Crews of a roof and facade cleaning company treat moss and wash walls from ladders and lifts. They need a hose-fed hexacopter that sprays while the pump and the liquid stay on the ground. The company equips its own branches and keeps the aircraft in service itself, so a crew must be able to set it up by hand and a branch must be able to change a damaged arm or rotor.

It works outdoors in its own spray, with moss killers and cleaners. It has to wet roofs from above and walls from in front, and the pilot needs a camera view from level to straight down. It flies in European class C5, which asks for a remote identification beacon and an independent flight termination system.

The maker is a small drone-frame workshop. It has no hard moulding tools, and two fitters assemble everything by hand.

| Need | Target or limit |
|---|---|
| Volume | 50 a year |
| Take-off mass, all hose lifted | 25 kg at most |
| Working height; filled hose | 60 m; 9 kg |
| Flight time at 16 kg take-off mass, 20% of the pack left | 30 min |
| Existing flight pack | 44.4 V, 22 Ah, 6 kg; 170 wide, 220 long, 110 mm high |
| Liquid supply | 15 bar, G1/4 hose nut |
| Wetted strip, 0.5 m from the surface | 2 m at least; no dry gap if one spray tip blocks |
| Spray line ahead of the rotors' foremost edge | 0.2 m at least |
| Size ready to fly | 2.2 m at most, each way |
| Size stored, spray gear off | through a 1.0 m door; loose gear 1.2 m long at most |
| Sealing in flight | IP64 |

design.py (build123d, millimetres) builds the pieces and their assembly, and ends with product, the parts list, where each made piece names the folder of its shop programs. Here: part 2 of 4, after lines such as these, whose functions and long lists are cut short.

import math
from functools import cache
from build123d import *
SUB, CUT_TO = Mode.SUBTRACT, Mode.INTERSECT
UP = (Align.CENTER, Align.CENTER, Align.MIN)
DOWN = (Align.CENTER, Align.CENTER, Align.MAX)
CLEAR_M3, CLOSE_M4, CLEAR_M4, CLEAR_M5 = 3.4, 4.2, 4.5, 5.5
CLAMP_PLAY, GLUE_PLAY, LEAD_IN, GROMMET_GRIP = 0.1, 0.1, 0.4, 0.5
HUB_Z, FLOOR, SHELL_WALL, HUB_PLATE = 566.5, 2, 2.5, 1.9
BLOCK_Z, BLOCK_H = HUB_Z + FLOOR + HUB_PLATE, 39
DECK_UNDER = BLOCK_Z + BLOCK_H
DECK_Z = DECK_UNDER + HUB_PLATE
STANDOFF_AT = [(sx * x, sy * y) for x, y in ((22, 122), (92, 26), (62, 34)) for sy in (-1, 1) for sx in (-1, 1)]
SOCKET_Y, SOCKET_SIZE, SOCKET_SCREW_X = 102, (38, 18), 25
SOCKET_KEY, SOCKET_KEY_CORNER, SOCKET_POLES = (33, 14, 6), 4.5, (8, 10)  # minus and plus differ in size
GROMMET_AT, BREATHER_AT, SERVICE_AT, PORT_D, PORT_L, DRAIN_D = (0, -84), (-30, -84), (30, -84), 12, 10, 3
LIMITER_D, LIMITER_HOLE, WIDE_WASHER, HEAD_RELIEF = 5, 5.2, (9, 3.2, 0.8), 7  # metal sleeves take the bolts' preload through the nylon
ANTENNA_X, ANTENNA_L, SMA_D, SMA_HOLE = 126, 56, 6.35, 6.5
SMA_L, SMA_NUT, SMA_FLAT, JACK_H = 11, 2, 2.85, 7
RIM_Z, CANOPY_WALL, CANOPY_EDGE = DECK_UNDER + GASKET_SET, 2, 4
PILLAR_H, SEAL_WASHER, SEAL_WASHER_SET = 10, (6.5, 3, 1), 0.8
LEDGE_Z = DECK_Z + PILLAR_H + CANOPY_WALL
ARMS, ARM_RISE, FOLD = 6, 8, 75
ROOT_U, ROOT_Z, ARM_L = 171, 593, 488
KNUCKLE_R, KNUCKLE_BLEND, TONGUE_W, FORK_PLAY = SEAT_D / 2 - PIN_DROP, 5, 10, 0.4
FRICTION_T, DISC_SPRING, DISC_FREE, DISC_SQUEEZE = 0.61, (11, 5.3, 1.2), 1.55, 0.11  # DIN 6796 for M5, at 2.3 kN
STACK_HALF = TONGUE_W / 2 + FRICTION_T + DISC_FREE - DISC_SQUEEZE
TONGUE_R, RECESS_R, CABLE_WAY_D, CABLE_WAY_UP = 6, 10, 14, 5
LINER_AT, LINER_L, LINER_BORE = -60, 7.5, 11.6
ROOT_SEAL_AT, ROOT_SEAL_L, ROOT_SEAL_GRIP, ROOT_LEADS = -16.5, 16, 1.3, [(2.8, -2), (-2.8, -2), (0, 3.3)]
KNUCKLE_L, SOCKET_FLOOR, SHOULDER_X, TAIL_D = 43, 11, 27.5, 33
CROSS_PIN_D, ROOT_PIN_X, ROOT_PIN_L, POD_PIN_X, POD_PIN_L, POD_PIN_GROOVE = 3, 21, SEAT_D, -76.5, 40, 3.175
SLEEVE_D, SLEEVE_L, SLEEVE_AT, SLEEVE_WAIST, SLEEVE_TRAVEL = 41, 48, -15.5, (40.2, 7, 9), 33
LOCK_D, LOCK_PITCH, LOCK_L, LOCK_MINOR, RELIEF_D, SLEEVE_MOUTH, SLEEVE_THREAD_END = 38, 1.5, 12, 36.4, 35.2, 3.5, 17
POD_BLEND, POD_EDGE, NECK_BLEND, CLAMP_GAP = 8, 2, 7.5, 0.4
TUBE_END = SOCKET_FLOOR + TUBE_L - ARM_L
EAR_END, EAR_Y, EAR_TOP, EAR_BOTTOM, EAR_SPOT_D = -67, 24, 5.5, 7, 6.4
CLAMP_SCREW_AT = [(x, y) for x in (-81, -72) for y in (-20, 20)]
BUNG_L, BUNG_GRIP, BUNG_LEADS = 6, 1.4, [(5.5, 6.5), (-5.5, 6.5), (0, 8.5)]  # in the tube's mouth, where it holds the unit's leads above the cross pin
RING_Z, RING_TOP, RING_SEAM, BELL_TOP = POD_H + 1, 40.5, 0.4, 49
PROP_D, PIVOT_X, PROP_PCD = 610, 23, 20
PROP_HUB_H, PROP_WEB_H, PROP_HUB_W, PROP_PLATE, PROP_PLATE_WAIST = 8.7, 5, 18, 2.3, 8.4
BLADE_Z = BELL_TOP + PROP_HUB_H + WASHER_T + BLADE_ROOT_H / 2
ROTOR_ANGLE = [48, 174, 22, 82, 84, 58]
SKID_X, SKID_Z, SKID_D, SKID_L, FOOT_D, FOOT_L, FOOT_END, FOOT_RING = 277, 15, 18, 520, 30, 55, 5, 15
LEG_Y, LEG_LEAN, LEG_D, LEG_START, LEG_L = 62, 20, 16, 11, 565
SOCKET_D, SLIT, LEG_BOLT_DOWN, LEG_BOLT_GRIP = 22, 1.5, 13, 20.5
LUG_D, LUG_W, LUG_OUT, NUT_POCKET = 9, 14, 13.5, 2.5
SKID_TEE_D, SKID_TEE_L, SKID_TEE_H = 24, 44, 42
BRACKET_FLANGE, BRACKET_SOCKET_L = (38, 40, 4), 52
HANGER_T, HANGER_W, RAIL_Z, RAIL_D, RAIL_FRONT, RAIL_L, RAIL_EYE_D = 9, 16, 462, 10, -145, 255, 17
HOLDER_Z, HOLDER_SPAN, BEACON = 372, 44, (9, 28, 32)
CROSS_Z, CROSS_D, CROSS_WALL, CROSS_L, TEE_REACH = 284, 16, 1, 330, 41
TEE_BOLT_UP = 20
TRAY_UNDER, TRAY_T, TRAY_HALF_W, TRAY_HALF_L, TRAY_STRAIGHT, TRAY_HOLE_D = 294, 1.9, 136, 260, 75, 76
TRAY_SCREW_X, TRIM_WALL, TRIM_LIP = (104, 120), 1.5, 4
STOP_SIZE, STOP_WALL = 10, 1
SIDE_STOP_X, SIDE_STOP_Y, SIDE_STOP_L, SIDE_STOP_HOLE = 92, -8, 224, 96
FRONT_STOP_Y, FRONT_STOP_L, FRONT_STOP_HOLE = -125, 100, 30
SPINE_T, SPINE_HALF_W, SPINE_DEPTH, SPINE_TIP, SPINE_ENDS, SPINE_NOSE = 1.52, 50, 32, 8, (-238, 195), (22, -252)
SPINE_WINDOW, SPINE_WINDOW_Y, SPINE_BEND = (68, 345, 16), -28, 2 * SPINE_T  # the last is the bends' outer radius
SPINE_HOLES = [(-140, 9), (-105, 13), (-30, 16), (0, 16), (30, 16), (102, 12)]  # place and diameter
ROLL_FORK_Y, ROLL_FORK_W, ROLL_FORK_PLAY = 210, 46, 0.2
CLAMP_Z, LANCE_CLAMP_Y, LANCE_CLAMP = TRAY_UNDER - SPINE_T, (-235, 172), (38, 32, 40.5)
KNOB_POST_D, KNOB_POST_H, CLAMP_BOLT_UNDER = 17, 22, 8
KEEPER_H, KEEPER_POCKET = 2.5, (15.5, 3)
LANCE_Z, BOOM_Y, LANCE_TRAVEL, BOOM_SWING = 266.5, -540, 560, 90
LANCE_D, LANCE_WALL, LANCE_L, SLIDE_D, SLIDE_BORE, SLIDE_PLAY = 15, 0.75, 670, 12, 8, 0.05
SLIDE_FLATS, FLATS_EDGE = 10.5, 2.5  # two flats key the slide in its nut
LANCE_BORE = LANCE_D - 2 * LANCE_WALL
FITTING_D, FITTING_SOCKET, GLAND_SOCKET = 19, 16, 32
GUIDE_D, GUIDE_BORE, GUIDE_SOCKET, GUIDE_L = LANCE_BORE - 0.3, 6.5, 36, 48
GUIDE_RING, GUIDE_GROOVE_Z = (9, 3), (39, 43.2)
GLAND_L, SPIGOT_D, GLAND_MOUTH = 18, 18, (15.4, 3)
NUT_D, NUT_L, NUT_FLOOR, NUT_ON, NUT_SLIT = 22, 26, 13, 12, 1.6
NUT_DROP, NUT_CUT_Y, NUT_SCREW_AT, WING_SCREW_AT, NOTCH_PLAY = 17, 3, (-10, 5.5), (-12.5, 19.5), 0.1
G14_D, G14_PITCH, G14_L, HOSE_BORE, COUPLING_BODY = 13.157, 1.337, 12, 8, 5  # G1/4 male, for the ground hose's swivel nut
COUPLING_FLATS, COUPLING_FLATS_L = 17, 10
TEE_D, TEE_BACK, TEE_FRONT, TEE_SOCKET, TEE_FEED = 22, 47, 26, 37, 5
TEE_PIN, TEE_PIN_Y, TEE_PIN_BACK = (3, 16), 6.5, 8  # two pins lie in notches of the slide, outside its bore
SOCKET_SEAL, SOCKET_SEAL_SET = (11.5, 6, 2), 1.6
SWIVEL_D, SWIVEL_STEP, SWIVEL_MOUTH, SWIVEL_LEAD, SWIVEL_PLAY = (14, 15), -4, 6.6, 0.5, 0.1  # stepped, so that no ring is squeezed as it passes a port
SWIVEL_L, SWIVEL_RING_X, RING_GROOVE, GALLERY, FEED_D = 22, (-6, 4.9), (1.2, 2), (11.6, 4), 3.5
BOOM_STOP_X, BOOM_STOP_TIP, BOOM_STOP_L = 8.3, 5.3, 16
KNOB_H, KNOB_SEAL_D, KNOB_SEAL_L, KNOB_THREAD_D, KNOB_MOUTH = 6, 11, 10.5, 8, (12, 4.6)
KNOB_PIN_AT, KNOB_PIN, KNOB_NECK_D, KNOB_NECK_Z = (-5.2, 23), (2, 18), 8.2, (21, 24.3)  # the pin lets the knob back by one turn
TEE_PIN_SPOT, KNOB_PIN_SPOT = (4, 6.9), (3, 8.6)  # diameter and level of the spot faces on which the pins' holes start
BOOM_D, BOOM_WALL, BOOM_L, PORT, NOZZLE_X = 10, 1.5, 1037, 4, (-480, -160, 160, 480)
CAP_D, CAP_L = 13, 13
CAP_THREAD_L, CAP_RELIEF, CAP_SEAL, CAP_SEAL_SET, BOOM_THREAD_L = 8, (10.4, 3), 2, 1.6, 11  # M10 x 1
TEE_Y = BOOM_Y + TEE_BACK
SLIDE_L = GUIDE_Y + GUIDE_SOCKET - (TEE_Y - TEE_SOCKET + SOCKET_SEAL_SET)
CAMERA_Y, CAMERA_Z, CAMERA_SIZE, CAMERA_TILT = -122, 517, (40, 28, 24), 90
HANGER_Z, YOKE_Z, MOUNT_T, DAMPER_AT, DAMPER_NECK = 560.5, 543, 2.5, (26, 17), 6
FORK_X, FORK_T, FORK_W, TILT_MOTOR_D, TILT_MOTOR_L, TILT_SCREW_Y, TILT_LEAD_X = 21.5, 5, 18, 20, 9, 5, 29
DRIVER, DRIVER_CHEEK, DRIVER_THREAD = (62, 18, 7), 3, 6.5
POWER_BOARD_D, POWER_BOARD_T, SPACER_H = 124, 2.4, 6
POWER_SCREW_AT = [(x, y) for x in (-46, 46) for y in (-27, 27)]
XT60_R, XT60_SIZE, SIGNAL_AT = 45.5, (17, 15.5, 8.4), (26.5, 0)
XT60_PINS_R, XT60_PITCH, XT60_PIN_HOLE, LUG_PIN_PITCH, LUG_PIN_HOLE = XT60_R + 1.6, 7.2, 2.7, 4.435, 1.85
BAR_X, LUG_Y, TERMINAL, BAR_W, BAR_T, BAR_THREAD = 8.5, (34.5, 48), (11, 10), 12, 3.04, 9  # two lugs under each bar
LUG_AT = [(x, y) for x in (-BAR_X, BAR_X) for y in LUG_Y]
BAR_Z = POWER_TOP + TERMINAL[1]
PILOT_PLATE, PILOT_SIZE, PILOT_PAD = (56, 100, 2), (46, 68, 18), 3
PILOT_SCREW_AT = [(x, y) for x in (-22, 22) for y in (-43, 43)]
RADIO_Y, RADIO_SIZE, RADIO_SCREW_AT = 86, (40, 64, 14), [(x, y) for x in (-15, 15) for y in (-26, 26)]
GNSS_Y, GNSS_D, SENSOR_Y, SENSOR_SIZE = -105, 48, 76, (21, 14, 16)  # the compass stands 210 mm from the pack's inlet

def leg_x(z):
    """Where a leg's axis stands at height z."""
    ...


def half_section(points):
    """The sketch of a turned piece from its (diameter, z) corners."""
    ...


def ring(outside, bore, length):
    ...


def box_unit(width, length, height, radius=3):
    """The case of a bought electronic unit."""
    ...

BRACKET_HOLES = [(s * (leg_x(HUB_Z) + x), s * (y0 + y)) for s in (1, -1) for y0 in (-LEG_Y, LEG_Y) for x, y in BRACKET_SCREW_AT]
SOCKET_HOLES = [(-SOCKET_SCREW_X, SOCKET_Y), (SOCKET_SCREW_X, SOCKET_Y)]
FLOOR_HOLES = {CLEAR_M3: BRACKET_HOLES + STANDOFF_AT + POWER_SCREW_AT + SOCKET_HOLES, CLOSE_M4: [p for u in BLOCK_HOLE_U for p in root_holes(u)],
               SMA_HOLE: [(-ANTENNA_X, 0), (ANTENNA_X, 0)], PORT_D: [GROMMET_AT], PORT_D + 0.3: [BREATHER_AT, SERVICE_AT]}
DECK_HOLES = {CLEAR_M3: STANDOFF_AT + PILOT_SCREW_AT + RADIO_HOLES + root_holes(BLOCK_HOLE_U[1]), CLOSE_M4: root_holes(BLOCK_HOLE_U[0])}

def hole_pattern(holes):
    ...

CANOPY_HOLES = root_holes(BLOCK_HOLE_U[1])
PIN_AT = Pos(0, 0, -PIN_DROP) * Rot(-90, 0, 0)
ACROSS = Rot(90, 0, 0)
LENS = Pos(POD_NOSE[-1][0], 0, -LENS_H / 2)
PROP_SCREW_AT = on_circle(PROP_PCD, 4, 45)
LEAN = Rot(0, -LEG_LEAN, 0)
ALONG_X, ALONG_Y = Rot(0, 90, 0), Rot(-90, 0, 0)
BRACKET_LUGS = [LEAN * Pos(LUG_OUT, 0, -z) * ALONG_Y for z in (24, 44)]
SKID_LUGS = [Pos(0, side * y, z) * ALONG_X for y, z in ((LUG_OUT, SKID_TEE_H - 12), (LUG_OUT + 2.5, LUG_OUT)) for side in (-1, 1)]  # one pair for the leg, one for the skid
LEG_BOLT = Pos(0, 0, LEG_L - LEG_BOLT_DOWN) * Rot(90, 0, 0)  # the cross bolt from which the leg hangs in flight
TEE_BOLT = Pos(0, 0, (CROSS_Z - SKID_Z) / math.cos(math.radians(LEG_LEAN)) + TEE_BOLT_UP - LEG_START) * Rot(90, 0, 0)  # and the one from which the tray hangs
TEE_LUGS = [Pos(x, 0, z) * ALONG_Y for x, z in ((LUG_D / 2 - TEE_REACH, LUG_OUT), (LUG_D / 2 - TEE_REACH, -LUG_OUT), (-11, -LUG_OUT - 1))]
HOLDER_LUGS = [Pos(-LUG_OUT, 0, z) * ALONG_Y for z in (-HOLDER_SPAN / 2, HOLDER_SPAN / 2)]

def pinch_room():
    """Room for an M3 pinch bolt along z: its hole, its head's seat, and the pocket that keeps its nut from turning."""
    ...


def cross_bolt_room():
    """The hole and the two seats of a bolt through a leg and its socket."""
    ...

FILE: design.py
@cache
def make_leg():
    with BuildPart() as part:
        add(ring(LEG_D, LEG_D - 2, LEG_L))
        with Locations(LEG_BOLT, TEE_BOLT):
            Cylinder(1.6, LEG_D + 2, mode=SUB)
    return part.part


@cache
def make_skid_tee():
    """The skid runs along y, the leg up z."""
    with BuildPart() as part:
        with Locations(ALONG_Y):
            Cylinder(SKID_TEE_D / 2, SKID_TEE_L)
        chamfer(part.edges().filter_by(GeomType.CIRCLE), 1)
        Cylinder(SOCKET_D / 2, SKID_TEE_H, align=UP)
        with BuildSketch(Plane.YZ):
            Polygon((-SKID_TEE_L / 2 + 2, 8), (SKID_TEE_L / 2 - 2, 8), (LUG_OUT + 2, SKID_TEE_H - 12), (-LUG_OUT - 2, SKID_TEE_H - 12), align=None)
        extrude(amount=3, both=True)
        with Locations(*SKID_LUGS):
            Cylinder(LUG_D / 2, LUG_W)
            add(pinch_room(), mode=SUB)
        with Locations(ALONG_Y):
            Cylinder((SKID_D + CLAMP_PLAY) / 2, SKID_TEE_L, mode=SUB)
        with Locations((0, 0, LEG_START)):
            Cylinder((LEG_D + CLAMP_PLAY) / 2, SKID_TEE_H, align=UP, mode=SUB)
        Box(SLIT, SKID_TEE_L, SKID_TEE_H, align=UP, mode=SUB)
    return part.part


@cache
def make_tray_tee():
    """The origin is where the cross tube's axis meets the leg's."""
    with BuildPart() as part:
        with Locations(LEAN * Pos(0, 0, 4)):
            Cylinder(SOCKET_D / 2, 58)
        chamfer(part.edges().filter_by(GeomType.CIRCLE), 1)
        with Locations(ALONG_X):
            Cylinder(SOCKET_D / 2 - 0.3, TEE_REACH, align=DOWN)
        with Locations(*TEE_LUGS):
            Cylinder(LUG_D / 2, LUG_W)
            add(pinch_room(), mode=SUB)
        with Locations(LEAN):
            Cylinder((LEG_D + CLAMP_PLAY) / 2, 80, mode=SUB)
            Box(60, SLIT, 80, align=(Align.MAX, Align.CENTER, Align.CENTER), mode=SUB)
        with Locations(Pos(CROSS_L / 2 - leg_x(CROSS_Z), 0, 0) * ALONG_X):
            Cylinder((CROSS_D + CLAMP_PLAY) / 2, TEE_REACH, align=DOWN, mode=SUB)
        with Locations(LEAN * Pos(0, 0, TEE_BOLT_UP) * ALONG_Y):
            add(cross_bolt_room(), mode=SUB)
    return part.part


FOOT_GRIP = 0.8


@cache
def make_foot():
    with BuildPart() as part:
        Cylinder(FOOT_D / 2, FOOT_L, align=UP)
        fillet(part.edges().filter_by(GeomType.CIRCLE), 2)
        with Locations((0, 0, FOOT_RING)):
            Torus(FOOT_D / 2, 1, mode=SUB)
        with Locations((0, 0, FOOT_END)):
            Cylinder((SKID_D - FOOT_GRIP) / 2, FOOT_L, align=UP, mode=SUB)
    return part.part


RAIL_WALL = 1


def make_rail():
    return ring(RAIL_D, RAIL_D - 2 * RAIL_WALL, RAIL_L)


@cache
def make_rail_clip():
    """It caps the rail's rear end, and its fork keeps the flight pack's lead off the legs."""
    with BuildPart() as part:
        with BuildSketch():
            Circle(RAIL_EYE_D / 2)
            Rectangle(20, 9, align=(Align.MIN, Align.CENTER))
            with Locations((22, 0)):
                Circle(7)
                Circle(4, mode=SUB)
            with Locations((22, -4)):
                Rectangle(6, 8, mode=SUB)
        extrude(amount=12)
        Cylinder((RAIL_D + GLUE_PLAY) / 2, 10, align=UP, mode=SUB)
    return part.part


@cache
def make_beacon_holder():
    """The leg runs along z."""
    with BuildPart() as part:
        with BuildSketch(Plane.XZ) as side:
            Polygon((15, -26), (30, -19), (30, 19), (15, 26), (15, 17), (18, 12), (18, -12), (15, -17), align=None)
            fillet(side.vertices().group_by(Axis.X)[-1], 2)
        extrude(amount=BEACON[1] / 2 + 2, both=True)
        with Locations(*[(0, 0, z) for z in (-HOLDER_SPAN / 2, HOLDER_SPAN / 2)]):
            Cylinder(SOCKET_D / 2, LUG_D - 1)
            Box(17, 12, LUG_D - 1, align=(Align.MIN, Align.CENTER, Align.CENTER))
        with Locations(*HOLDER_LUGS):
            Cylinder(LUG_D / 2, LUG_W)
            add(pinch_room(), mode=SUB)
        Cylinder((LEG_D + CLAMP_PLAY) / 2, 80, mode=SUB)
        Box(25, SLIT, 80, align=(Align.MAX, Align.CENTER, Align.CENTER), mode=SUB)
        with BuildSketch(Plane.YZ.offset(21)):
            RectangleRounded(BEACON[1] + 0.5, BEACON[2] + 0.5, 3)
        extrude(amount=BEACON[0], mode=SUB)
    return part.part


CROSS_HOLES = [side * x for side in (-1, 1) for x in TRAY_SCREW_X]


@cache
def make_cross_tube():
    with BuildPart() as part:
        with Locations(ALONG_X):
            Cylinder(CROSS_D / 2, CROSS_L)
            Cylinder(CROSS_D / 2 - CROSS_WALL, CROSS_L, mode=SUB)
        with Locations(*[(x, 0) for x in CROSS_HOLES]):
            Cylinder(CLEAR_M3 / 2, 2 * CROSS_D, mode=SUB)
    return part.part


@cache
def make_tray_saddle():
    pitch = TRAY_SCREW_X[1] - TRAY_SCREW_X[0]
    with BuildPart() as part:
        with Locations((0, 0, TRAY_UNDER - CROSS_Z)):
            Box(pitch + 10, 13, 6, align=DOWN)
        with Locations(ALONG_X):
            Cylinder(CROSS_D / 2, 40, mode=SUB)
        with GridLocations(pitch, 0, 2, 1):
            Cylinder(CLEAR_M3 / 2, 30, mode=SUB)
    return part.part


EYE_AT = (-14, -41)


@cache
def make_hose_anchor():
    """It hangs on the rear cross tube, open below so that the lance drops out. The hose's strain-relief cord goes through both eyes."""
    with BuildPart() as part:
        with BuildSketch(Plane.YZ):
            top = TRAY_UNDER - CROSS_Z
            Polygon((-12, top), (-12, -20), (EYE_AT[0] - 7, EYE_AT[1] + 7), (EYE_AT[0] + 7, EYE_AT[1] - 7), (12, -20), (12, top), align=None)
            with Locations(EYE_AT):
                Circle(10)
            with Locations(EYE_AT):
                Circle(5, mode=SUB)
            Circle(CROSS_D / 2 + 0.2, mode=SUB)
        extrude(amount=LANCE_D / 2 + 7, both=True)
        with BuildSketch(Plane.XZ):
            with Locations((0, LANCE_Z - CROSS_Z - 25)):
                SlotCenterToCenter(50, LANCE_D + 0.8, rotation=90)
        extrude(amount=30, both=True, mode=SUB)
    return part.part


def tray_plan(grow):
    with BuildSketch() as plan:
        Rectangle(2 * (TRAY_HALF_W + grow), 2 * TRAY_STRAIGHT)
        with BuildSketch(mode=Mode.PRIVATE) as end:
            Ellipse(TRAY_HALF_W + grow, TRAY_HALF_L - TRAY_STRAIGHT + grow)
            split(bisect_by=Plane.XZ, keep=Keep.BOTTOM)
        add([Pos(0, TRAY_STRAIGHT) * end.sketch, Rot(0, 0, 180) * Pos(0, TRAY_STRAIGHT) * end.sketch])
    return plan.sketch


STOP_SCREW_AT = [(s * SIDE_STOP_X, SIDE_STOP_Y + t * SIDE_STOP_HOLE) for s in (-1, 1) for t in (-1, 1)] + [(s * FRONT_STOP_HOLE, FRONT_STOP_Y) for s in (-1, 1)]
TRAY_SCREW_AT = [(x, y) for y in (-LEG_Y, LEG_Y) for x in CROSS_HOLES]
TRAY_HOLES = {CLEAR_M3: STOP_SCREW_AT + TRAY_SCREW_AT, CLEAR_M5: [(0, y) for y in LANCE_CLAMP_Y]}


@cache
def make_tray():
    with BuildPart() as part:
        extrude(tray_plan(0), amount=TRAY_T)
        extrude(hole_pattern({**TRAY_HOLES, TRAY_HOLE_D: [(0, 0)]}), amount=TRAY_T, mode=SUB)
    return part.part


SPINE_FLAT, SPINE_REAR = SPINE_HALF_W - SPINE_BEND, ROLL_FORK_Y - SPINE_BEND  # where the bends begin
TUBE_RELIEF = (2 * SPINE_BEND, 9)  # the cross tubes' holes run on through the bends
FLANGE_HOLES = [((y, -SPINE_TIP - 1 - d / 2), d) for y, d in SPINE_HOLES]


def spine_web():
    right = [SPINE_NOSE, *[(SPINE_FLAT, y) for y in SPINE_ENDS], (ROLL_FORK_W / 2, SPINE_REAR)]
    with BuildSketch() as web:
        Polygon(*right, *[(-x, y) for x, y in right[::-1]], align=None)
        with Locations((0, SPINE_WINDOW_Y)):
            RectangleRounded(*SPINE_WINDOW, mode=SUB)
        add(hole_pattern({TRAY_HOLE_D + 7: [(0, 0)], CLEAR_M5 + 1: [(0, y) for y in LANCE_CLAMP_Y]}), mode=SUB)
    return web.sketch


def spine_flange():
    """From its bend down, as (y, z)."""
    (front, rear), full = SPINE_ENDS, LEG_Y + CROSS_D
    with BuildSketch() as flange:
        Polygon((front, -SPINE_TIP), (-full, -SPINE_DEPTH), (full, -SPINE_DEPTH), (rear, -SPINE_TIP), (rear, -SPINE_BEND), (front, -SPINE_BEND), align=None)
        fillet([v for v in flange.vertices() if v.Y < -SPINE_BEND - 1], 3)
        add(hole_pattern({CROSS_D + 2 * GLUE_PLAY: [(y, CROSS_Z - TRAY_UNDER) for y in (-LEG_Y, LEG_Y)]}), mode=SUB)
        for at, d in FLANGE_HOLES:
            with Locations(at):
                Circle(d / 2, mode=SUB)
    return flange.sketch


def spine_fork():
    """From its bend down, as (x, z); it takes the flats of the hose coupling."""
    axis, slot = LANCE_Z - TRAY_UNDER, COUPLING_FLATS + ROLL_FORK_PLAY
    with BuildSketch() as fork:
        with Locations((0, -SPINE_BEND)):
            Rectangle(ROLL_FORK_W, slot / 2 - axis - SPINE_BEND, align=(Align.CENTER, Align.MAX))
        with Locations((0, axis + FITTING_D / 2 + 1)):
            RectangleRounded(slot, 2 * FITTING_D, 4, align=(Align.CENTER, Align.MAX), mode=SUB)
        fillet(fork.vertices().group_by(Axis.Y)[0], 2)
    return fork.sketch


@cache
def make_tray_spine():
    """A channel under the tray, bonded on both cross tubes. It carries the two lance clamps, and its fork keeps the lance from rolling."""
    length, middle = SPINE_ENDS[1] - SPINE_ENDS[0], sum(SPINE_ENDS) / 2
    with BuildSketch() as bend:
        with Locations((0, -SPINE_BEND)):
            Circle(SPINE_BEND)
            Circle(SPINE_BEND - SPINE_T, mode=SUB)
            Rectangle(SPINE_BEND, SPINE_BEND, align=Align.MIN, mode=CUT_TO)
    with BuildPart() as part:
        extrude(spine_web(), amount=SPINE_T, dir=(0, 0, -1))
        for side in (1, -1):
            extrude(Plane((side * SPINE_FLAT, middle, 0), (side, 0, 0), (0, -side, 0)) * bend.sketch, amount=length / 2, both=True)
            extrude(Plane.YZ.offset(side * SPINE_HALF_W) * spine_flange(), amount=SPINE_T, dir=(-side, 0, 0))
        extrude(Plane((0, SPINE_REAR, 0), (0, 1, 0), (1, 0, 0)) * bend.sketch, amount=ROLL_FORK_W / 2, both=True)
        extrude(Plane.XZ.offset(-ROLL_FORK_Y) * spine_fork(), amount=SPINE_T, dir=(0, -1, 0))
        with GridLocations(2 * SPINE_HALF_W - TUBE_RELIEF[0], 2 * LEG_Y, 2, 2):
            Box(*TUBE_RELIEF, SPINE_BEND + 1, align=DOWN, mode=SUB)
    return part.part


@cache
def make_edge_trim():
    with BuildPart() as part:
        extrude(Pos(0, 0, -TRIM_WALL) * tray_plan(TRIM_WALL), amount=TRAY_T + 2 * TRIM_WALL)
        extrude(tray_plan(0), amount=TRAY_T, mode=SUB)
        extrude(tray_plan(-TRIM_LIP), amount=10, both=True, mode=SUB)
    return part.part


@cache
def make_hole_trim():
    bore, lip, top = TRAY_HOLE_D - 2 * TRIM_WALL, TRAY_HOLE_D + 6, TRAY_T + TRIM_WALL
    with BuildPart() as part:
        revolve(half_section([(bore, -TRIM_WALL), (lip, -TRIM_WALL), (lip, 0), (TRAY_HOLE_D, 0), (TRAY_HOLE_D, TRAY_T), (lip, TRAY_T), (lip, top), (bore, top)]), Axis.Z)
    return part.part


@cache
def battery_stop(length, hole):
    with BuildPart() as part:
        Box(length, STOP_SIZE, STOP_SIZE)
        Box(length, STOP_SIZE - 2 * STOP_WALL, STOP_SIZE - 2 * STOP_WALL, mode=SUB)
        with GridLocations(2 * hole, 0, 2, 1):
            Cylinder(CLEAR_M3 / 2, STOP_SIZE, mode=SUB)
    return part.part


def make_side_stop():
    return battery_stop(SIDE_STOP_L, SIDE_STOP_HOLE)


def make_front_stop():
    return battery_stop(FRONT_STOP_L, FRONT_STOP_HOLE)

KNOB_POST = (KNOB_POST_D, CLEAR_M5, KNOB_POST_H)


def make_knob_post():
    return ring(*KNOB_POST)


# ---------------------------------------------------------------- lance and boom; z of the round pieces points forward

LANCE_LUG = Pos(0, 10, LANCE_Z - CLAMP_Z - LANCE_D / 2 - 3.7) * ALONG_X


@cache
def make_lance_clamp():
    """Its top lies under the spine, and a bolt goes up through clamp, spine and tray; a thin nut in a pocket keeps the bolt standing."""
    width, length, height = LANCE_CLAMP
    axis = LANCE_Z - CLAMP_Z
    with BuildPart() as part:
        with BuildSketch():
            RectangleRounded(width, length, 4)
        extrude(amount=-height + 6)
        with Locations((0, length / 2, -height)):
            Box(LUG_W, 12, 10, align=(Align.CENTER, Align.MAX, Align.MIN))
        with Locations(Pos(0, 0, axis) * ALONG_Y):
            Cylinder((LANCE_D + CLAMP_PLAY) / 2, length, mode=SUB)
        with Locations((0, 0, axis)):
            Box(SLIT, length, 20, align=DOWN, mode=SUB)
            Box(12, length / 2, 20, align=(Align.CENTER, Align.MAX, Align.MAX), mode=SUB)
        with BuildSketch(Plane.XY.offset(-CLAMP_BOLT_UNDER)):
            RegularPolygon(4.15, 6, major_radius=False)
        extrude(amount=-height, mode=SUB)
        Cylinder(CLEAR_M5 / 2, height, align=DOWN, mode=SUB)
        Cylinder(KEEPER_POCKET[0] / 2, KEEPER_POCKET[1], align=DOWN, mode=SUB)
        with Locations(LANCE_LUG):
            add(pinch_room(), mode=SUB)
        with BuildSketch():
            with GridLocations(26, 0, 2, 1):
                RectangleRounded(6, length - 6, 2)
        extrude(amount=axis - 2, mode=SUB)
    return part.part


def make_lance_tube():
    return ring(LANCE_D, LANCE_BORE, LANCE_L)


SLIDE_SOCKET = SLIDE_D - SLIDE_PLAY + GLUE_PLAY
GUIDE_OUTSIDE = [(GUIDE_D, 0), (GUIDE_D, GUIDE_GROOVE_Z[0]), *[(GUIDE_RING[0], z) for z in GUIDE_GROOVE_Z], (GUIDE_D, GUIDE_GROOVE_Z[1]), (GUIDE_D, GUIDE_L - 2), (GUIDE_D - 1.4, GUIDE_L)]
GUIDE_INSIDE = [(GUIDE_BORE, GUIDE_L), (GUIDE_BORE, GUIDE_SOCKET), (SLIDE_SOCKET, GUIDE_SOCKET), (SLIDE_SOCKET, 0)]
SOCKET_BORE = LANCE_D + GLUE_PLAY
SPIGOT_FROM, SPIGOT = GLAND_L - NUT_ON, SPIGOT_D - 0.04
GLAND_OUTSIDE = [(FITTING_D - 2, -GLAND_SOCKET), (FITTING_D, 1 - GLAND_SOCKET), (FITTING_D, SPIGOT_FROM), (SPIGOT, SPIGOT_FROM), (SPIGOT, GLAND_L - LEAD_IN), (SPIGOT - 2 * LEAD_IN, GLAND_L)]
GLAND_INSIDE = [(GLAND_MOUTH[0], GLAND_L), (LANCE_BORE, GLAND_L - GLAND_MOUTH[1]), (LANCE_BORE, 0), (SOCKET_BORE, 0),
                (SOCKET_BORE, LEAD_IN - GLAND_SOCKET), (SOCKET_BORE + 2 * LEAD_IN, -GLAND_SOCKET)]
NOTCH_W, NOTCH_Z = 4 + 2 * NOTCH_PLAY, SPIGOT_FROM + NUT_SCREW_AT[1]
NOTCH_FLOOR = NUT_SCREW_AT[0] + NOTCH_W / 2
NUT_SCREWS = {4: Pos(0, *NUT_SCREW_AT) * ALONG_X, 5: Pos(0, *WING_SCREW_AT) * ALONG_X}
TEE_PINS = [Pos(0, side * TEE_PIN_Y, TEE_SOCKET - TEE_BACK - SOCKET_SEAL_SET - TEE_PIN_BACK) * ALONG_X for side in (1, -1)]
KNOB_PIN_AXIS = Pos(0, *KNOB_PIN_AT) * ALONG_X
TEE_PIN_HOLES = [(TEE_PINS, TEE_PIN[0], TEE_PIN_SPOT), ([KNOB_PIN_AXIS], KNOB_PIN[0], KNOB_PIN_SPOT)]
COUPLING_END = COUPLING_BODY + G14_L
COUPLING_OUTSIDE = [(FITTING_D - 2, -FITTING_SOCKET), (FITTING_D, 1 - FITTING_SOCKET), (FITTING_D, COUPLING_BODY), (11.2, COUPLING_BODY), (11.2, COUPLING_BODY + 3),
                    (G14_D, COUPLING_BODY + 3), (G14_D, COUPLING_END - 1), (G14_D - 2, COUPLING_END)]
COUPLING_INSIDE = [(HOSE_BORE, COUPLING_END), (HOSE_BORE, 0), (SOCKET_BORE, 0), (SOCKET_BORE, LEAD_IN - FITTING_SOCKET), (SOCKET_BORE + 2 * LEAD_IN, -FITTING_SOCKET)]
TEE_OUTSIDE = [(TEE_D - 4, -TEE_BACK), (TEE_D, 4 - TEE_BACK), (TEE_D, TEE_FRONT - 0.5), (TEE_D - 1, TEE_FRONT)]
KNOB_STEP = TEE_FRONT - KNOB_MOUTH[1]
TEE_INSIDE = [(KNOB_MOUTH[0], TEE_FRONT), (KNOB_MOUTH[0], KNOB_STEP), (KNOB_SEAL_D, KNOB_STEP - 2 * LEAD_IN), (KNOB_SEAL_D, TEE_FRONT - KNOB_SEAL_L),
              (KNOB_THREAD_D, TEE_FRONT - KNOB_SEAL_L), (KNOB_THREAD_D, 1), (KNOB_THREAD_D - 1, 1), (KNOB_THREAD_D - 1, -1), (TEE_FEED, -1), (TEE_FEED, TEE_SOCKET - TEE_BACK),
              (SLIDE_SOCKET, TEE_SOCKET - TEE_BACK), (SLIDE_SOCKET, LEAD_IN - TEE_BACK), (SLIDE_SOCKET + 2 * LEAD_IN, -TEE_BACK)]
SWIVEL_BORE = [(SWIVEL_D[0], -TEE_D), (SWIVEL_D[0], SWIVEL_STEP - SWIVEL_LEAD), (SWIVEL_D[1], SWIVEL_STEP), (SWIVEL_D[1], SWIVEL_MOUTH),
               (SWIVEL_D[1] + 2 * SWIVEL_LEAD, SWIVEL_MOUTH + SWIVEL_LEAD), (SWIVEL_D[1] + 2 * SWIVEL_LEAD, TEE_D)]
SMALL_END, BIG_END = [d - SWIVEL_PLAY for d in SWIVEL_D]
HUB_OUTSIDE = [(SMALL_END - 1, -SWIVEL_L / 2), (SMALL_END, 1 - SWIVEL_L / 2), (SMALL_END, SWIVEL_STEP + SWIVEL_PLAY), (BIG_END, SWIVEL_STEP + SWIVEL_PLAY), (BIG_END, SWIVEL_L / 2)]
HUB_GROOVES = [*[(d - 2 * RING_GROOVE[0], x, RING_GROOVE[1]) for d, x in zip(SWIVEL_D, SWIVEL_RING_X)], (GALLERY[0], 0, GALLERY[1])]  # floor, place, width
STOP_SIDE, STOP_FLOOR = 1.5, BOOM_STOP_X - 1.6
KNOB_TIP, KNOB_LAND, KNOB_UNDER = BIG_END / 2, TEE_FRONT - KNOB_SEAL_L + 1, TEE_FRONT + 0.8
KNOB_GROOVE_Z = (KNOB_LAND + 0.8, KNOB_LAND + 0.8 + RING_GROOVE[1])
KNOB_OUTSIDE = [(KNOB_THREAD_D - 1.4, KNOB_TIP), (KNOB_THREAD_D - 1.4, KNOB_TIP + 0.5), (KNOB_THREAD_D, KNOB_TIP + 1.2), (KNOB_THREAD_D, KNOB_LAND), (KNOB_SEAL_D - 0.1, KNOB_LAND),
                (KNOB_SEAL_D - 0.1, KNOB_UNDER), (TEE_D, KNOB_UNDER), (TEE_D, KNOB_UNDER + KNOB_H - 1), (TEE_D - 2, KNOB_UNDER + KNOB_H)]
KNOB_GROOVES = {"Thread relief": (KNOB_THREAD_D - 1.4, KNOB_LAND - 2, KNOB_LAND), "Seal groove": (KNOB_SEAL_D - 2 * RING_GROOVE[0], *KNOB_GROOVE_Z), "Neck for the pin": (KNOB_NECK_D, *KNOB_NECK_Z)}
CAP_FLOOR = CAP_THREAD_L + CAP_RELIEF[1]
CAP_OUTSIDE = [(CAP_D - 0.8, 0), (CAP_D, 0.4), (CAP_D, CAP_L - 1), (CAP_D - 2, CAP_L)]
CAP_INSIDE = [(0, CAP_FLOOR), (CAP_RELIEF[0], CAP_FLOOR), (CAP_RELIEF[0], CAP_THREAD_L), (BOOM_D, CAP_THREAD_L), (BOOM_D, 0)]


@cache
def make_lance_guide():
    """The piston on the slide's rear end; z points back. With the lance nut off it comes out forward, and its ring can be changed.

    In a drawn bore of 13.3 to 13.7 it keeps 0.1 of play, and its 3 mm cord is squeezed 13 to 30%, even when the boom presses it to one side.
    """
    with BuildPart() as part:
        revolve(half_section(GUIDE_OUTSIDE + GUIDE_INSIDE), Axis.Z)
    return part.part


@cache
def make_lance_gland():
    """The nut's screw lies in its notch, which locks the nut against turning and pulling off."""
    with BuildPart() as part:
        revolve(half_section(GLAND_OUTSIDE + GLAND_INSIDE), Axis.Z)
        with Locations((0, NOTCH_FLOOR, NOTCH_Z)):
            Box(FITTING_D, NOTCH_W, NOTCH_W, align=(Align.CENTER, Align.MAX, Align.CENTER), mode=SUB)
    return part.part


def slide_section(play):
    with BuildSketch() as section:
        Circle((SLIDE_D - play) / 2)
        Rectangle(SLIDE_FLATS - play, 2 * SLIDE_D, mode=CUT_TO)
        fillet([v for v in section.vertices() if abs(v.X) > SLIDE_FLATS / 2 - 0.1], FLATS_EDGE - play / 2)
    return section.sketch


@cache
def make_lance_slide():
    """Round in its guide; its flats run from there through the nut and into the tee."""
    with BuildPart() as part:
        Cylinder((SLIDE_D - SLIDE_PLAY) / 2, GUIDE_SOCKET - 3, align=UP)
        extrude(slide_section(SLIDE_PLAY), amount=SLIDE_L)
        Cylinder(SLIDE_BORE / 2, SLIDE_L, align=UP, mode=SUB)
        with Locations(*[Pos(0, side * TEE_PIN_Y, SLIDE_L - TEE_PIN_BACK) * ALONG_X for side in (1, -1)]):
            Cylinder(TEE_PIN[0] / 2 + 0.02, SLIDE_D, mode=SUB)
    return part.part


@cache
def make_lance_nut():
    """Two slit clamps in one. The rear one grips the gland; the front one takes the slide's flats, so that the boom cannot roll at any length.

    A blocked outer nozzle twists with 1.6 N m. Finger-tight and wet, the wing screw holds 400 N along the slide, and 15 bar pushes with 215 N.
    """
    with BuildPart() as part:
        with BuildSketch() as profile:
            Circle(NUT_D / 2)
            Rectangle(NUT_D, NUT_DROP, align=(Align.CENTER, Align.MAX))
            fillet(profile.vertices().group_by(Axis.Y)[0], 1)
            add(slide_section(0), mode=SUB)
        extrude(amount=NUT_L)
        Cylinder(SPIGOT_D / 2, NUT_FLOOR, align=UP, mode=SUB)
        Box(NUT_SLIT, NUT_DROP, NUT_L, align=(Align.CENTER, Align.MAX, Align.MIN), mode=SUB)
        with Locations((0, NUT_CUT_Y, NUT_FLOOR)):
            Box(NUT_D, 2 * NUT_DROP, NUT_SLIT, align=(Align.CENTER, Align.MAX, Align.MAX), mode=SUB)
        for (d, screw), clear in zip(NUT_SCREWS.items(), (CLEAR_M4, CLEAR_M5)):
            with Locations(screw):
                Cylinder(d / 2, NUT_D, mode=SUB)
                Cylinder(clear / 2, NUT_D, align=UP, mode=SUB)
    return part.part


@cache
def make_hose_coupling():
    with BuildPart() as part:
        revolve(half_section(COUPLING_OUTSIDE + COUPLING_INSIDE), Axis.Z)
        with BuildSketch(Plane.XY.offset(COUPLING_BODY)):
            Circle(FITTING_D)
            RegularPolygon(COUPLING_FLATS / 2, 6, major_radius=False, mode=SUB)
        extrude(amount=-COUPLING_FLATS_L, mode=SUB)
    return part.part


@cache
def make_boom_tee():
    """The slide is bonded three diameters deep, where 20 N at a boom's tip pries with 4 MPa. Two pins take the pressure's 170 N, and a washer under the slide's end keeps the bond dry."""
    with BuildPart() as part:
        revolve(half_section(TEE_OUTSIDE + TEE_INSIDE), Axis.Z)
        revolve(ALONG_X * half_section([(0, -TEE_D), *SWIVEL_BORE, (0, TEE_D)]), Axis.X, mode=SUB)
        with Locations((BOOM_STOP_X, 0, 0)):
            Cylinder(STOP_SIDE, TEE_FRONT, align=UP, mode=SUB)
        for pins, d, (spot, level) in TEE_PIN_HOLES:
            with Locations(*pins):
                Cylinder(d / 2 - 0.01, TEE_D, mode=SUB)
                with Locations((0, 0, level)):
                    Cylinder(spot / 2, TEE_D, align=UP, mode=SUB)
    return part.part


def groove(floor, low, high):
    return half_section([(floor, low), (floor, high), (2 * floor, high), (2 * floor, low)])


@cache
def make_boom_hub():
    """Bonded round the boom's middle, it carries the swivel's rings. The stop screw stands in its notch: it ends the swing and keeps the boom in the tee."""
    with BuildPart() as part:
        revolve(ALONG_X * half_section([(BOOM_D + GLUE_PLAY, -SWIVEL_L / 2), *HUB_OUTSIDE, (BOOM_D + GLUE_PLAY, SWIVEL_L / 2)]), Axis.X)
        for floor, x, width in HUB_GROOVES:
            revolve(ALONG_X * groove(floor, x - width / 2, x + width / 2), Axis.X, mode=SUB)
        with Locations(ALONG_Y):
            Cylinder(FEED_D / 2, TEE_D, mode=SUB)
        with Locations((STOP_FLOOR, STOP_SIDE, STOP_SIDE)):
            Box(SWIVEL_L, BIG_END, BIG_END, align=(Align.MIN, Align.MAX, Align.MAX), mode=SUB)
    return part.part


@cache
def make_boom_knob():
    """Its tip clamps the boom's hub on both sides of the gallery."""
    with BuildPart() as part:
        revolve(half_section([(0, KNOB_TIP), *KNOB_OUTSIDE, (0, KNOB_UNDER + KNOB_H)]), Axis.Z)
        for sizes in KNOB_GROOVES.values():
            revolve(groove(*sizes), Axis.Z, mode=SUB)
    return part.part


@cache
def make_cap_seal():
    with BuildPart() as part:
        Cylinder(CAP_RELIEF[0] / 2 - 0.1, CAP_SEAL, align=UP)
    return part.part


@cache
def make_boom_cap():
    with BuildPart() as part:
        revolve(half_section([*CAP_OUTSIDE, (0, CAP_L), *CAP_INSIDE]), Axis.Z)
    return part.part


@cache
def make_boom():
    with BuildPart() as part:
        with Locations(ALONG_X):
            Cylinder(BOOM_D / 2, BOOM_L)
            Cylinder(BOOM_D / 2 - BOOM_WALL, BOOM_L, mode=SUB)
        with Locations(ALONG_Y):  # the feed holes lie where the recoil puts no stress
            Cylinder(FEED_D / 2, 2 * BOOM_D, mode=SUB)
        with Locations(*[(x, 0, 0) for x in NOZZLE_X]):
            Cylinder(PORT / 2, BOOM_D, align=DOWN, mode=SUB)
    return part.part


SADDLE_SCREW_Y, SADDLE_H, NOZZLE_END, LUG_Z = 9, 8, -30, -24


@cache
def make_nozzle_body():
    """A clamp-on body with the lugs of a quarter-turn cap; its spigot stands in the boom's port."""
    with BuildPart() as part:
        with BuildSketch(Plane.XY.offset(-CLAMP_GAP)):
            RectangleRounded(20, 27, 7)
        extrude(amount=CLAMP_GAP - SADDLE_H)
        revolve(half_section([(0, -SADDLE_H), (18, -SADDLE_H), (14, -12), (14, -19), (15, -19), (15, NOZZLE_END), (0, NOZZLE_END)]), Axis.Z)
        with Locations((0, 0, -SADDLE_H)), GridLocations(0, 2 * SADDLE_SCREW_Y, 1, 2):
            Cone(2.6, 3.4, 10, align=DOWN)
        with Locations(Pos(0, 0, LUG_Z) * ALONG_X):
            Box(3, 3, 18.4)
        with Locations(ALONG_X):
            Cylinder(BOOM_D / 2, 30, mode=SUB)
        with Locations((0, 0, -3.8)):
            Cylinder(PORT / 2 - 0.05, 3, align=DOWN)
        Cylinder(1.3, -NOZZLE_END, align=DOWN, mode=SUB)
        with Locations((0, 0, NOZZLE_END)):
            Cylinder(4, 18, align=UP, mode=SUB)
        with GridLocations(0, 2 * SADDLE_SCREW_Y, 1, 2):
            Cylinder(1.15, SADDLE_H + 4, align=DOWN, mode=SUB)
    return part.part


@cache
def make_nozzle_strap():
    with BuildPart() as part:
        with BuildSketch(Plane.XY.offset(CLAMP_GAP)):
            RectangleRounded(20, 27, 7)
        extrude(amount=SADDLE_H - CLAMP_GAP)
        fillet(part.edges().group_by(Axis.Z)[-1], 1.5)
        with Locations(ALONG_X):
            Cylinder(BOOM_D / 2, 30, mode=SUB)
        with Locations((0, 0, SADDLE_H)), GridLocations(0, 2 * SADDLE_SCREW_Y, 1, 2):
            CounterBoreHole(1.6, 3, 2.5)
    return part.part


@cache
def make_nozzle_cap():
    with BuildPart() as part:
        revolve(half_section([(15.3, -19), (20, -19), (22, -21), (22, -33), (19, -35.5), (10.2, -35.5), (10.2, -33.5), (15.3, -33.5)]), Axis.Z)
        with BuildSketch(Plane.XZ):
            Polygon((10, -33), (15.5, -32), (15.5, -24), (10, -20), align=None)
            mirror(about=Plane.YZ)
        extrude(amount=2, both=True)
        for start in (-12, 168):
            revolve(Rot(0, 0, start) * half_section([(15, LUG_Z - 1.7), (19, LUG_Z - 1.7), (19, LUG_Z + 1.5), (15, LUG_Z + 1.5)]), Axis.Z, 116, mode=SUB)
        with Locations((0, 0, LUG_Z)):
            Box(3.6, 18.8, 10, align=UP, mode=SUB)
    return part.part


@cache
def make_fan_tip():
    with BuildPart() as part:
        revolve(half_section([(6, -32), (14.8, -32), (14.8, -33.5), (10, -33.5), (10, -39), (8, -40.5), (1.3, -40.5), (1.3, -37), (6, -35)]), Axis.Z)
        with BuildSketch(Plane.YZ):
            Polygon((-1.2, -41), (1.2, -41), (0, -38), align=None)
        extrude(amount=6, both=True, mode=SUB)
    return part.part


# ---------------------------------------------------------------- camera

DAMPERS = [(x * DAMPER_AT[0], y * DAMPER_AT[1]) for x in (-1, 1) for y in (-1, 1)]
CAMERA_SCREW_X = abs(STANDOFF_AT[0][0])
DAMPER_GAP = HANGER_Z - YOKE_Z - MOUNT_T


@cache
def make_camera_hanger():
    with BuildPart() as part:
        with BuildSketch():
            RectangleRounded(2 * DAMPER_AT[0] + 12, 2 * DAMPER_AT[1] + 12, 6)
            RectangleRounded(26, 26, 5, mode=SUB)
        extrude(amount=MOUNT_T)
        with GridLocations(2 * CAMERA_SCREW_X, 0, 2, 1):
            Cylinder(6, HUB_Z - HANGER_Z, align=UP)
            Cylinder(LIMITER_HOLE / 2, HUB_Z - HANGER_Z, align=UP, mode=SUB)
        extrude(hole_pattern({DAMPER_NECK: DAMPERS}), amount=MOUNT_T, mode=SUB)
    return part.part


@cache
def make_damper():
    low, high = -MOUNT_T, DAMPER_GAP + MOUNT_T
    with BuildPart() as part:
        revolve(half_section([(3, low - 1.5), (6.5, low - 1.5), (8, low), (DAMPER_NECK, low), (DAMPER_NECK, 0), (9, 0), (9, DAMPER_GAP), (DAMPER_NECK, DAMPER_GAP),
                              (DAMPER_NECK, high), (8, high), (6.5, high + 1.5), (3, high + 1.5)]), Axis.Z)
        with Locations((0, 0, DAMPER_GAP / 2)):
            Sphere(6.5)
            Cylinder(1.5, 30, mode=SUB)
    return part.part


@cache
def make_camera_yoke():
    drop = CAMERA_Z - YOKE_Z
    with BuildPart() as part:
        with BuildSketch():
            RectangleRounded(2 * DAMPER_AT[0] + 16, 2 * DAMPER_AT[1] + 12, 6)
        extrude(amount=MOUNT_T)
        for x in (FORK_X, -FORK_X - FORK_T):
            with BuildSketch(Plane.YZ.offset(x)):
                Rectangle(FORK_W, -drop, align=(Align.CENTER, Align.MAX))
                with Locations((0, drop)):
                    Circle(FORK_W / 2)
            extrude(amount=FORK_T)
        extrude(hole_pattern({DAMPER_NECK: DAMPERS, 7: [(0, 18)], 4: [(TILT_LEAD_X, 0)]}), amount=MOUNT_T, mode=SUB)
        with BuildSketch(Plane.YZ.offset(DRIVER[0] / 2)):
            with Locations((0, MOUNT_T + DRIVER[2] / 2)):
                Circle(5)
                Rectangle(10, DRIVER[2] / 2 + 1, align=(Align.CENTER, Align.MAX))
                Circle(CLEAR_M3 / 2, mode=SUB)
        mirror(extrude(amount=DRIVER_CHEEK), Plane.YZ)
        with Locations(*[Pos(FORK_X, y, drop) * ALONG_X for y in (-TILT_SCREW_Y, TILT_SCREW_Y)]):
            Cylinder(1.2, FORK_T, align=UP, mode=SUB)
        with Locations(Pos(FORK_X, 0, drop) * ALONG_X):
            Cylinder(2, FORK_T, align=UP, mode=SUB)
        with Locations(Pos(-FORK_X, 0, drop) * ALONG_X):
            Cylinder((3 + GLUE_PLAY) / 2, FORK_T, align=DOWN, mode=SUB)
    return part.part


@cache
def make_gimbal_driver():
    with BuildPart() as part:
        add(box_unit(*DRIVER))
        with Locations(*[Pos(side * DRIVER[0] / 2, 0, DRIVER[2] / 2) * ALONG_X for side in (1, -1)]):
            Cylinder(1.5, 2 * DRIVER_THREAD, mode=SUB)
    return part.part


@cache
def make_camera():
    width, depth, height = CAMERA_SIZE
    with BuildPart() as part:
        Box(width, depth, height)
        chamfer(part.edges().filter_by(Axis.Y), 4, 1.5)
        fillet(part.faces().sort_by(Axis.Y)[0].edges(), 1.2)
        with Locations(Pos(0, -depth / 2, 0) * Rot(90, 0, 0)):
            Cylinder(9, 5, align=UP)
            with Locations((0, 0, 5)):
                Cylinder(6.5, 1, align=DOWN, mode=SUB)
        with Locations(Pos(width / 2, 0, 0) * ALONG_X):
            Cylinder((TILT_MOTOR_D + GLUE_PLAY) / 2, TILT_MOTOR_L, align=DOWN, mode=SUB)
        with Locations(Pos(-width / 2, 0, 0) * ALONG_X):
            Cylinder(4, FORK_X - width / 2 - 0.2, align=DOWN)
            Cylinder(1.55, 14, mode=SUB)
    return part.part


@cache
def make_tilt_stator():
    with BuildPart() as part:
        revolve(half_section([(0, 0), (18, 0), (18, -1.2), (15, -1.2), (15, -8), (4, -8), (4, -9.2), (0, -9.2)]), Axis.Z)
        with GridLocations(0, 2 * TILT_SCREW_Y, 1, 2):
            Cylinder(1, 4, align=DOWN, mode=SUB)
    return part.part


@cache
def make_tilt_rotor():
    with BuildPart() as part:
        revolve(half_section([(0, 0), (TILT_MOTOR_D, 0), (TILT_MOTOR_D, TILT_MOTOR_L), (15.4, TILT_MOTOR_L), (15.4, 2.4), (4.05, 2.4), (4.05, 1.2), (0, 1.2)]), Axis.Z)
    return part.part


# ---------------------------------------------------------------- electronics

@cache
def make_power_board():
    with BuildPart() as part:
        Cylinder(POWER_BOARD_D / 2, POWER_BOARD_T, align=UP)
        with BuildSketch():
            add(hole_pattern({3.2: POWER_SCREW_AT}))
            with PolarLocations(XT60_PINS_R, ARMS), GridLocations(0, XT60_PITCH, 1, 2):
                Circle(XT60_PIN_HOLE / 2)
            with Locations(*LUG_AT), GridLocations(LUG_PIN_PITCH, LUG_PIN_PITCH, 3, 3):
                Circle(LUG_PIN_HOLE / 2)
        extrude(amount=POWER_BOARD_T, mode=SUB)
    return part.part


@cache
def make_pilot_plate():
    with BuildPart() as part:
        with BuildSketch():
            RectangleRounded(*PILOT_PLATE[:2], 6)
            add(hole_pattern({CLEAR_M3: PILOT_SCREW_AT}), mode=SUB)
        extrude(amount=PILOT_PLATE[2])
    return part.part


@cache
def make_pilot_pad():
    with BuildPart() as part:
        with BuildSketch():
            RectangleRounded(PILOT_SIZE[0] - 2, PILOT_SIZE[1] - 2, 4)
            RectangleRounded(PILOT_SIZE[0] - 22, PILOT_SIZE[1] - 22, 4, mode=SUB)
        extrude(amount=PILOT_PAD)
    return part.part


@cache
def make_flight_controller():
    with BuildPart() as part:
        with BuildSketch():
            RectangleRounded(*PILOT_SIZE[:2], 4)
        extrude(amount=10)
        Box(36, 36, PILOT_SIZE[2], align=UP)
        chamfer(part.edges().group_by(Axis.Z)[-1], 1)
        with Locations((0, 0, 10)), GridLocations(13, 52, 3, 2):
            Box(10, 4.5, 4, align=DOWN, mode=SUB)
    return part.part


@cache
def make_satellite_receiver():
    with BuildPart() as part:
        Cylinder(GNSS_D / 2, 14, align=UP)
        fillet(part.edges().sort_by(Axis.Z)[-1], 5)
    return part.part


@cache
def make_xt60_socket():
    with BuildPart() as part:
        Box(*XT60_SIZE, align=(Align.MIN, Align.CENTER, Align.MIN))
        with BuildSketch(Plane.YZ.offset(XT60_SIZE[0])):
            add(xt60_key(0.05))
        extrude(amount=-8, mode=SUB)
    return part.part


def xt60_key(play):
    """The XT60's keyed mouth."""
    with BuildSketch() as key:
        with Locations((0, XT60_SIZE[2] / 2)):
            Rectangle(13.4 + 2 * play, 6.4 + 2 * play)
        chamfer(key.vertices().group_by(Axis.X)[0], 2)
    return key.sketch


@cache
def make_xt60_plug():
    with BuildPart() as part:
        Box(10, *XT60_SIZE[1:], align=(Align.MIN, Align.CENTER, Align.MIN))
        extrude(Plane.YZ * xt60_key(0.065), amount=-7.8)
    return part.part


@cache
def make_battery_socket():
    """Polarised: its shroud has two cut corners at the minus end, and its poles differ in size."""
    with BuildPart() as part:
        with BuildSketch():
            RectangleRounded(2 * SOCKET_SCREW_X + 9, SOCKET_SIZE[1] + 4, 5)
            add(hole_pattern({CLEAR_M3: [(x, 0) for x, y in SOCKET_HOLES]}), mode=SUB)
        extrude(amount=-2.5)
        with BuildSketch():
            RectangleRounded(*SOCKET_SIZE, 4)
        extrude(amount=BAR_Z - HUB_Z)
        with BuildSketch(Plane.XY.offset(-2.5)) as shroud:
            Rectangle(*SOCKET_KEY[:2])
            chamfer(shroud.vertices().group_by(Axis.X)[0], SOCKET_KEY_CORNER)
        extrude(amount=SOCKET_KEY[2], mode=SUB)
        for x, d in zip((-BAR_X, BAR_X), SOCKET_POLES):
            with Locations((x, 0, -2.5)):
                Cylinder(d / 2, 16, align=UP, mode=SUB)
        with Locations((0, 0, BAR_Z - HUB_Z)), GridLocations(2 * BAR_X, 0, 2, 1):
            Cylinder(2.5, BAR_THREAD, align=DOWN, mode=SUB)
    return part.part


@cache
def make_battery_lug():
    with BuildPart() as part:
        add(box_unit(TERMINAL[0], *TERMINAL, 1.5))
        with Locations((0, 0, TERMINAL[1])):
            Cylinder(2.5, BAR_THREAD, align=DOWN, mode=SUB)
    return part.part


@cache
def make_bus_bar():
    """36 mm2 of copper: 324 A warms it by 0.4 K a second."""
    with BuildPart() as part:
        with BuildSketch():
            with Locations((0, (LUG_Y[0] + SOCKET_Y) / 2)):
                RectangleRounded(BAR_W, SOCKET_Y - LUG_Y[0] + BAR_W + 2, 2)
            add(hole_pattern({CLEAR_M5: [(0, y) for y in (*LUG_Y, SOCKET_Y)]}), mode=SUB)
        extrude(amount=BAR_T)
    return part.part


@cache
def make_radio_unit():
    with BuildPart() as part:
        add(box_unit(*RADIO_SIZE))
        extrude(hole_pattern({3: RADIO_SCREW_AT}), amount=7, mode=SUB)
    return part.part


@cache
def make_current_sensor():
    with BuildPart() as part:
        Box(*SENSOR_SIZE)
        fillet(part.edges().filter_by(Axis.Y), 3)
        Box(BAR_W + 0.2, SENSOR_SIZE[1], BAR_T + 0.2, mode=SUB)
    return part.part


WHIP_Z, WHIP_THREAD = HUB_Z - SMA_NUT - 0.5, 4.6


@cache
def make_antenna_jack():
    with BuildPart() as part:
        add(panel_nut(1, 8, 2))
        revolve(half_section([(0, JACK_H), (3.2, JACK_H), (3.2, 3.5), (5, 3.5), (5, 0), (SMA_D, 0), (SMA_D, -SMA_L), (0, -SMA_L)]), Axis.Z)
        with Locations((SMA_FLAT, 0, 0)):
            Box(1, SMA_D, SMA_L, align=(Align.MIN, Align.CENTER, Align.MAX), mode=SUB)
    return part.part


@cache
def make_antenna():
    tip = HUB_Z - ANTENNA_L - WHIP_Z
    with BuildPart() as part:
        revolve(half_section([(0, -WHIP_THREAD), (SMA_D, -WHIP_THREAD), (SMA_D, 0), (8, 0), (8, -6), (5, -9), (4, -20), (2.6, tip), (0, tip)]), Axis.Z)
    return part.part


@cache
def panel_nut(thread, flats, height):
    with BuildPart() as part:
        with BuildSketch():
            RegularPolygon(flats / 2, 6, major_radius=False)
            Circle(thread / 2, mode=SUB)
        extrude(amount=height)
    return part.part


@cache
def make_breather():
    """It vents the hub, and its cross hole drains the floor."""
    with BuildPart() as part:
        with BuildSketch():
            RegularPolygon(8, 6, major_radius=False)
        extrude(amount=3)
        revolve(half_section([(0, 5), (13, 5), (15, 4), (15, 0), (PORT_D, 0), (PORT_D, -PORT_L), (7, -PORT_L), (7, 0), (0, 0)]), Axis.Z)
        with Locations(Pos(0, 0, -FLOOR - HUB_PLATE - 1) * ALONG_X):
            Cylinder(DRAIN_D / 2, PORT_D, mode=SUB)
    return part.part


@cache
def make_breather_nut():
    with BuildPart() as part:
        add(panel_nut(PORT_D, 17, 5))
        with PolarLocations(PORT_D / 2, 6, 30):
            Box(PORT_D - 2, DRAIN_D, 1.5, align=UP, mode=SUB)
    return part.part


@cache
def make_service_socket():
    """With its sealing cap on."""
    with BuildPart() as part:
        with BuildSketch():
            RegularPolygon(8, 6, major_radius=False)
        extrude(amount=3)
        revolve(half_section([(0, 9), (13, 9), (14, 8), (14, 0), (PORT_D, 0), (PORT_D, -PORT_L), (0, -PORT_L)]), Axis.Z)
    return part.part


# ---------------------------------------------------------------- where each copy stands

FLIP, FORWARD = Rot(180, 0, 0), Rot(90, 0, 0)
SPOKE = [Rot(0, 0, 360 / ARMS * k) for k in range(ARMS)]
ARM = [spoke * Pos(ROOT_U, 0, ROOT_Z) * Rot(0, -ARM_RISE, 0) for spoke in SPOKE]
POD = [arm * Pos(ARM_L, 0, 0) for arm in ARM]
ROTOR = [pod * Rot(0, 0, angle) for pod, angle in zip(POD, ROTOR_ANGLE)]
PIVOT = [Rot(0, 0, turn) * Pos(PIVOT_X, 0, 0) for turn in (0, 180)]
SIDE = [Rot(0, 0, 0), Rot(0, 0, 180)]
CORNER = [side * Pos(0, y, 0) for side in SIDE for y in (-LEG_Y, LEG_Y)]  # front right, rear right, rear left, front left
LEG = [corner * Pos(SKID_X, 0, SKID_Z) * LEAN for corner in CORNER]
BRACKET = [corner * Pos(leg_x(HUB_Z), 0, HUB_Z) for corner in CORNER]

TRAY_TEE = [corner * Pos(leg_x(CROSS_Z), 0, CROSS_Z) for corner in CORNER]
HOLDER = CORNER[2] * Pos(leg_x(HOLDER_Z), 0, HOLDER_Z) * LEAN
CLAMP = [Pos(0, y, CLAMP_Z) for y in LANCE_CLAMP_Y]
HINGE = [arm * PIN_AT for arm in ARM]
BOOM = Pos(0, BOOM_Y, LANCE_Z)
BOOM_ENDS = [BOOM * side * Pos(BOOM_L / 2, 0, 0) * ALONG_X for side in SIDE]
NOZZLE = [BOOM * Pos(x, 0, 0) for x in NOZZLE_X]
CAMERA = Pos(0, CAMERA_Y, CAMERA_Z)
RAILS = [Pos(side * leg_x(HUB_Z), RAIL_FRONT, RAIL_Z) for side in (1, -1)]


def each(frames, *places):
    return [frame * place for frame in frames for place in places or [Pos()]]


def spots(points, z, turn=Pos()):
    return [Pos(x, y, z) * turn for x, y in points]


def on_lance(y):
    return Pos(0, y, LANCE_Z) * FORWARD


LUGS = each(BRACKET, *BRACKET_LUGS) + each(TRAY_TEE, *TEE_LUGS) + each(LEG, *SKID_LUGS) + each([HOLDER], *HOLDER_LUGS) + each(CLAMP, LANCE_LUG)
LEG_BOLTS = each(each(LEG, Pos(0, 0, LEG_START)), LEG_BOLT, TEE_BOLT)
LANCE_NUT = on_lance(TEE_Y + NUT_L)
HINGE_SIDES = each(HINGE, Pos(), FLIP)
BRACKET_UNDER = HUB_Z - BRACKET_FLANGE[2]
AT = {
    "Lower plate": [Pos(0, 0, HUB_Z + FLOOR)], "Front shell": [Pos(0, 0, HUB_Z)], "Rear shell": [Pos(0, 0, HUB_Z)], "Upper plate": [Pos(0, 0, DECK_UNDER)],
    "Standoff": spots(STANDOFF_AT, BLOCK_Z), "Standoff screw": spots(STANDOFF_AT[2:], HUB_Z + FLOOR, FLIP), "Deck screw": spots(STANDOFF_AT, DECK_Z),
    "Canopy gasket": [Pos(0, 0, DECK_UNDER)], "Canopy": [Pos(0, 0, RIM_Z)],
    "Pillar": spots(CANOPY_HOLES, DECK_Z), "Sealing washer": spots(CANOPY_HOLES, LEDGE_Z), "Canopy screw": spots(CANOPY_HOLES, LEDGE_Z + SEAL_WASHER_SET),
    "Root block": ARM, "Root screw": spots(FLOOR_HOLES[CLOSE_M4], HUB_Z + FLOOR, FLIP), "Root top screw": spots(DECK_HOLES[CLOSE_M4], DECK_Z),
    "Friction washer": each(HINGE_SIDES, Pos(0, 0, TONGUE_W / 2)), "Disc spring": each(HINGE_SIDES, Pos(0, 0, TONGUE_W / 2 + FRICTION_T)),
    "Hinge pin": each(HINGE, Pos(0, 0, STACK_HALF)), "Arm knuckle": ARM, "Lock sleeve": each(ARM, Pos(SLEEVE_AT, 0, 0) * ALONG_X),
    "Root liner": each(ARM, Pos(LINER_AT, 0, CABLE_WAY_UP) * Rot(0, -90, 0)), "Knuckle grommet": each(ARM, Pos(SOCKET_FLOOR, 0, CABLE_WAY_UP) * ALONG_X),
    "Sleeve ring": each(ARM, Pos(-LOCK_L - 1.2, 0, 0) * ALONG_X), "Tube bung": each(POD, Pos(TUBE_END - BUNG_L, 0, 0) * ALONG_X * Rot(0, 0, 90)),
    "Root seal": each(ARM, Pos(ROOT_SEAL_AT, 0, CABLE_WAY_UP) * ALONG_X * Rot(0, 0, 90)),
    "Arm tube": ARM, "Root pin": each(ARM, Pos(ROOT_PIN_X, ROOT_PIN_L / 2, 0) * ACROSS), "Pod pin": each(POD, Pos(POD_PIN_X, POD_PIN_L / 2, 0) * ACROSS),
    "Power unit case": POD, "Power unit rotor": ROTOR, "Light lens": each(POD, LENS), "Pod clamp screw": each(POD, *spots(CLAMP_SCREW_AT, EAR_TOP)),
    "Prop hub": each(ROTOR, Pos(0, 0, BELL_TOP)), "Prop screw": each(ROTOR, *spots(PROP_SCREW_AT, BELL_TOP + PROP_WEB_H)),
    "Blade CCW": each(each(ROTOR[0::2], *PIVOT), Pos(0, 0, BLADE_Z)), "Blade CW": each(each(ROTOR[1::2], *PIVOT), Pos(0, 0, BLADE_Z)),
    "Leg bracket": BRACKET, "Bracket screw": spots(BRACKET_HOLES, BRACKET_UNDER - WIDE_WASHER[2], FLIP), "Bracket nut": spots(BRACKET_HOLES, BLOCK_Z),
    "Bracket sleeve": spots(BRACKET_HOLES, BRACKET_UNDER), "Bracket washer": spots(BRACKET_HOLES, BRACKET_UNDER, FLIP),
    "Leg": each(LEG, Pos(0, 0, LEG_START)), "Skid tee": LEG, "Skid": each(SIDE, Pos(SKID_X, -SKID_L / 2, SKID_Z) * ALONG_Y),
    "Foot": each([side * Pos(SKID_X, 0, SKID_Z) * end for side in SIDE for end in SIDE], Pos(0, -SKID_L / 2 - FOOT_END, 0) * ALONG_Y),
    "Leg bolt": each(LEG_BOLTS, Pos(0, 0, LEG_BOLT_GRIP / 2)), "Leg nut": each(LEG_BOLTS, Pos(0, 0, -LEG_BOLT_GRIP / 2) * FLIP),
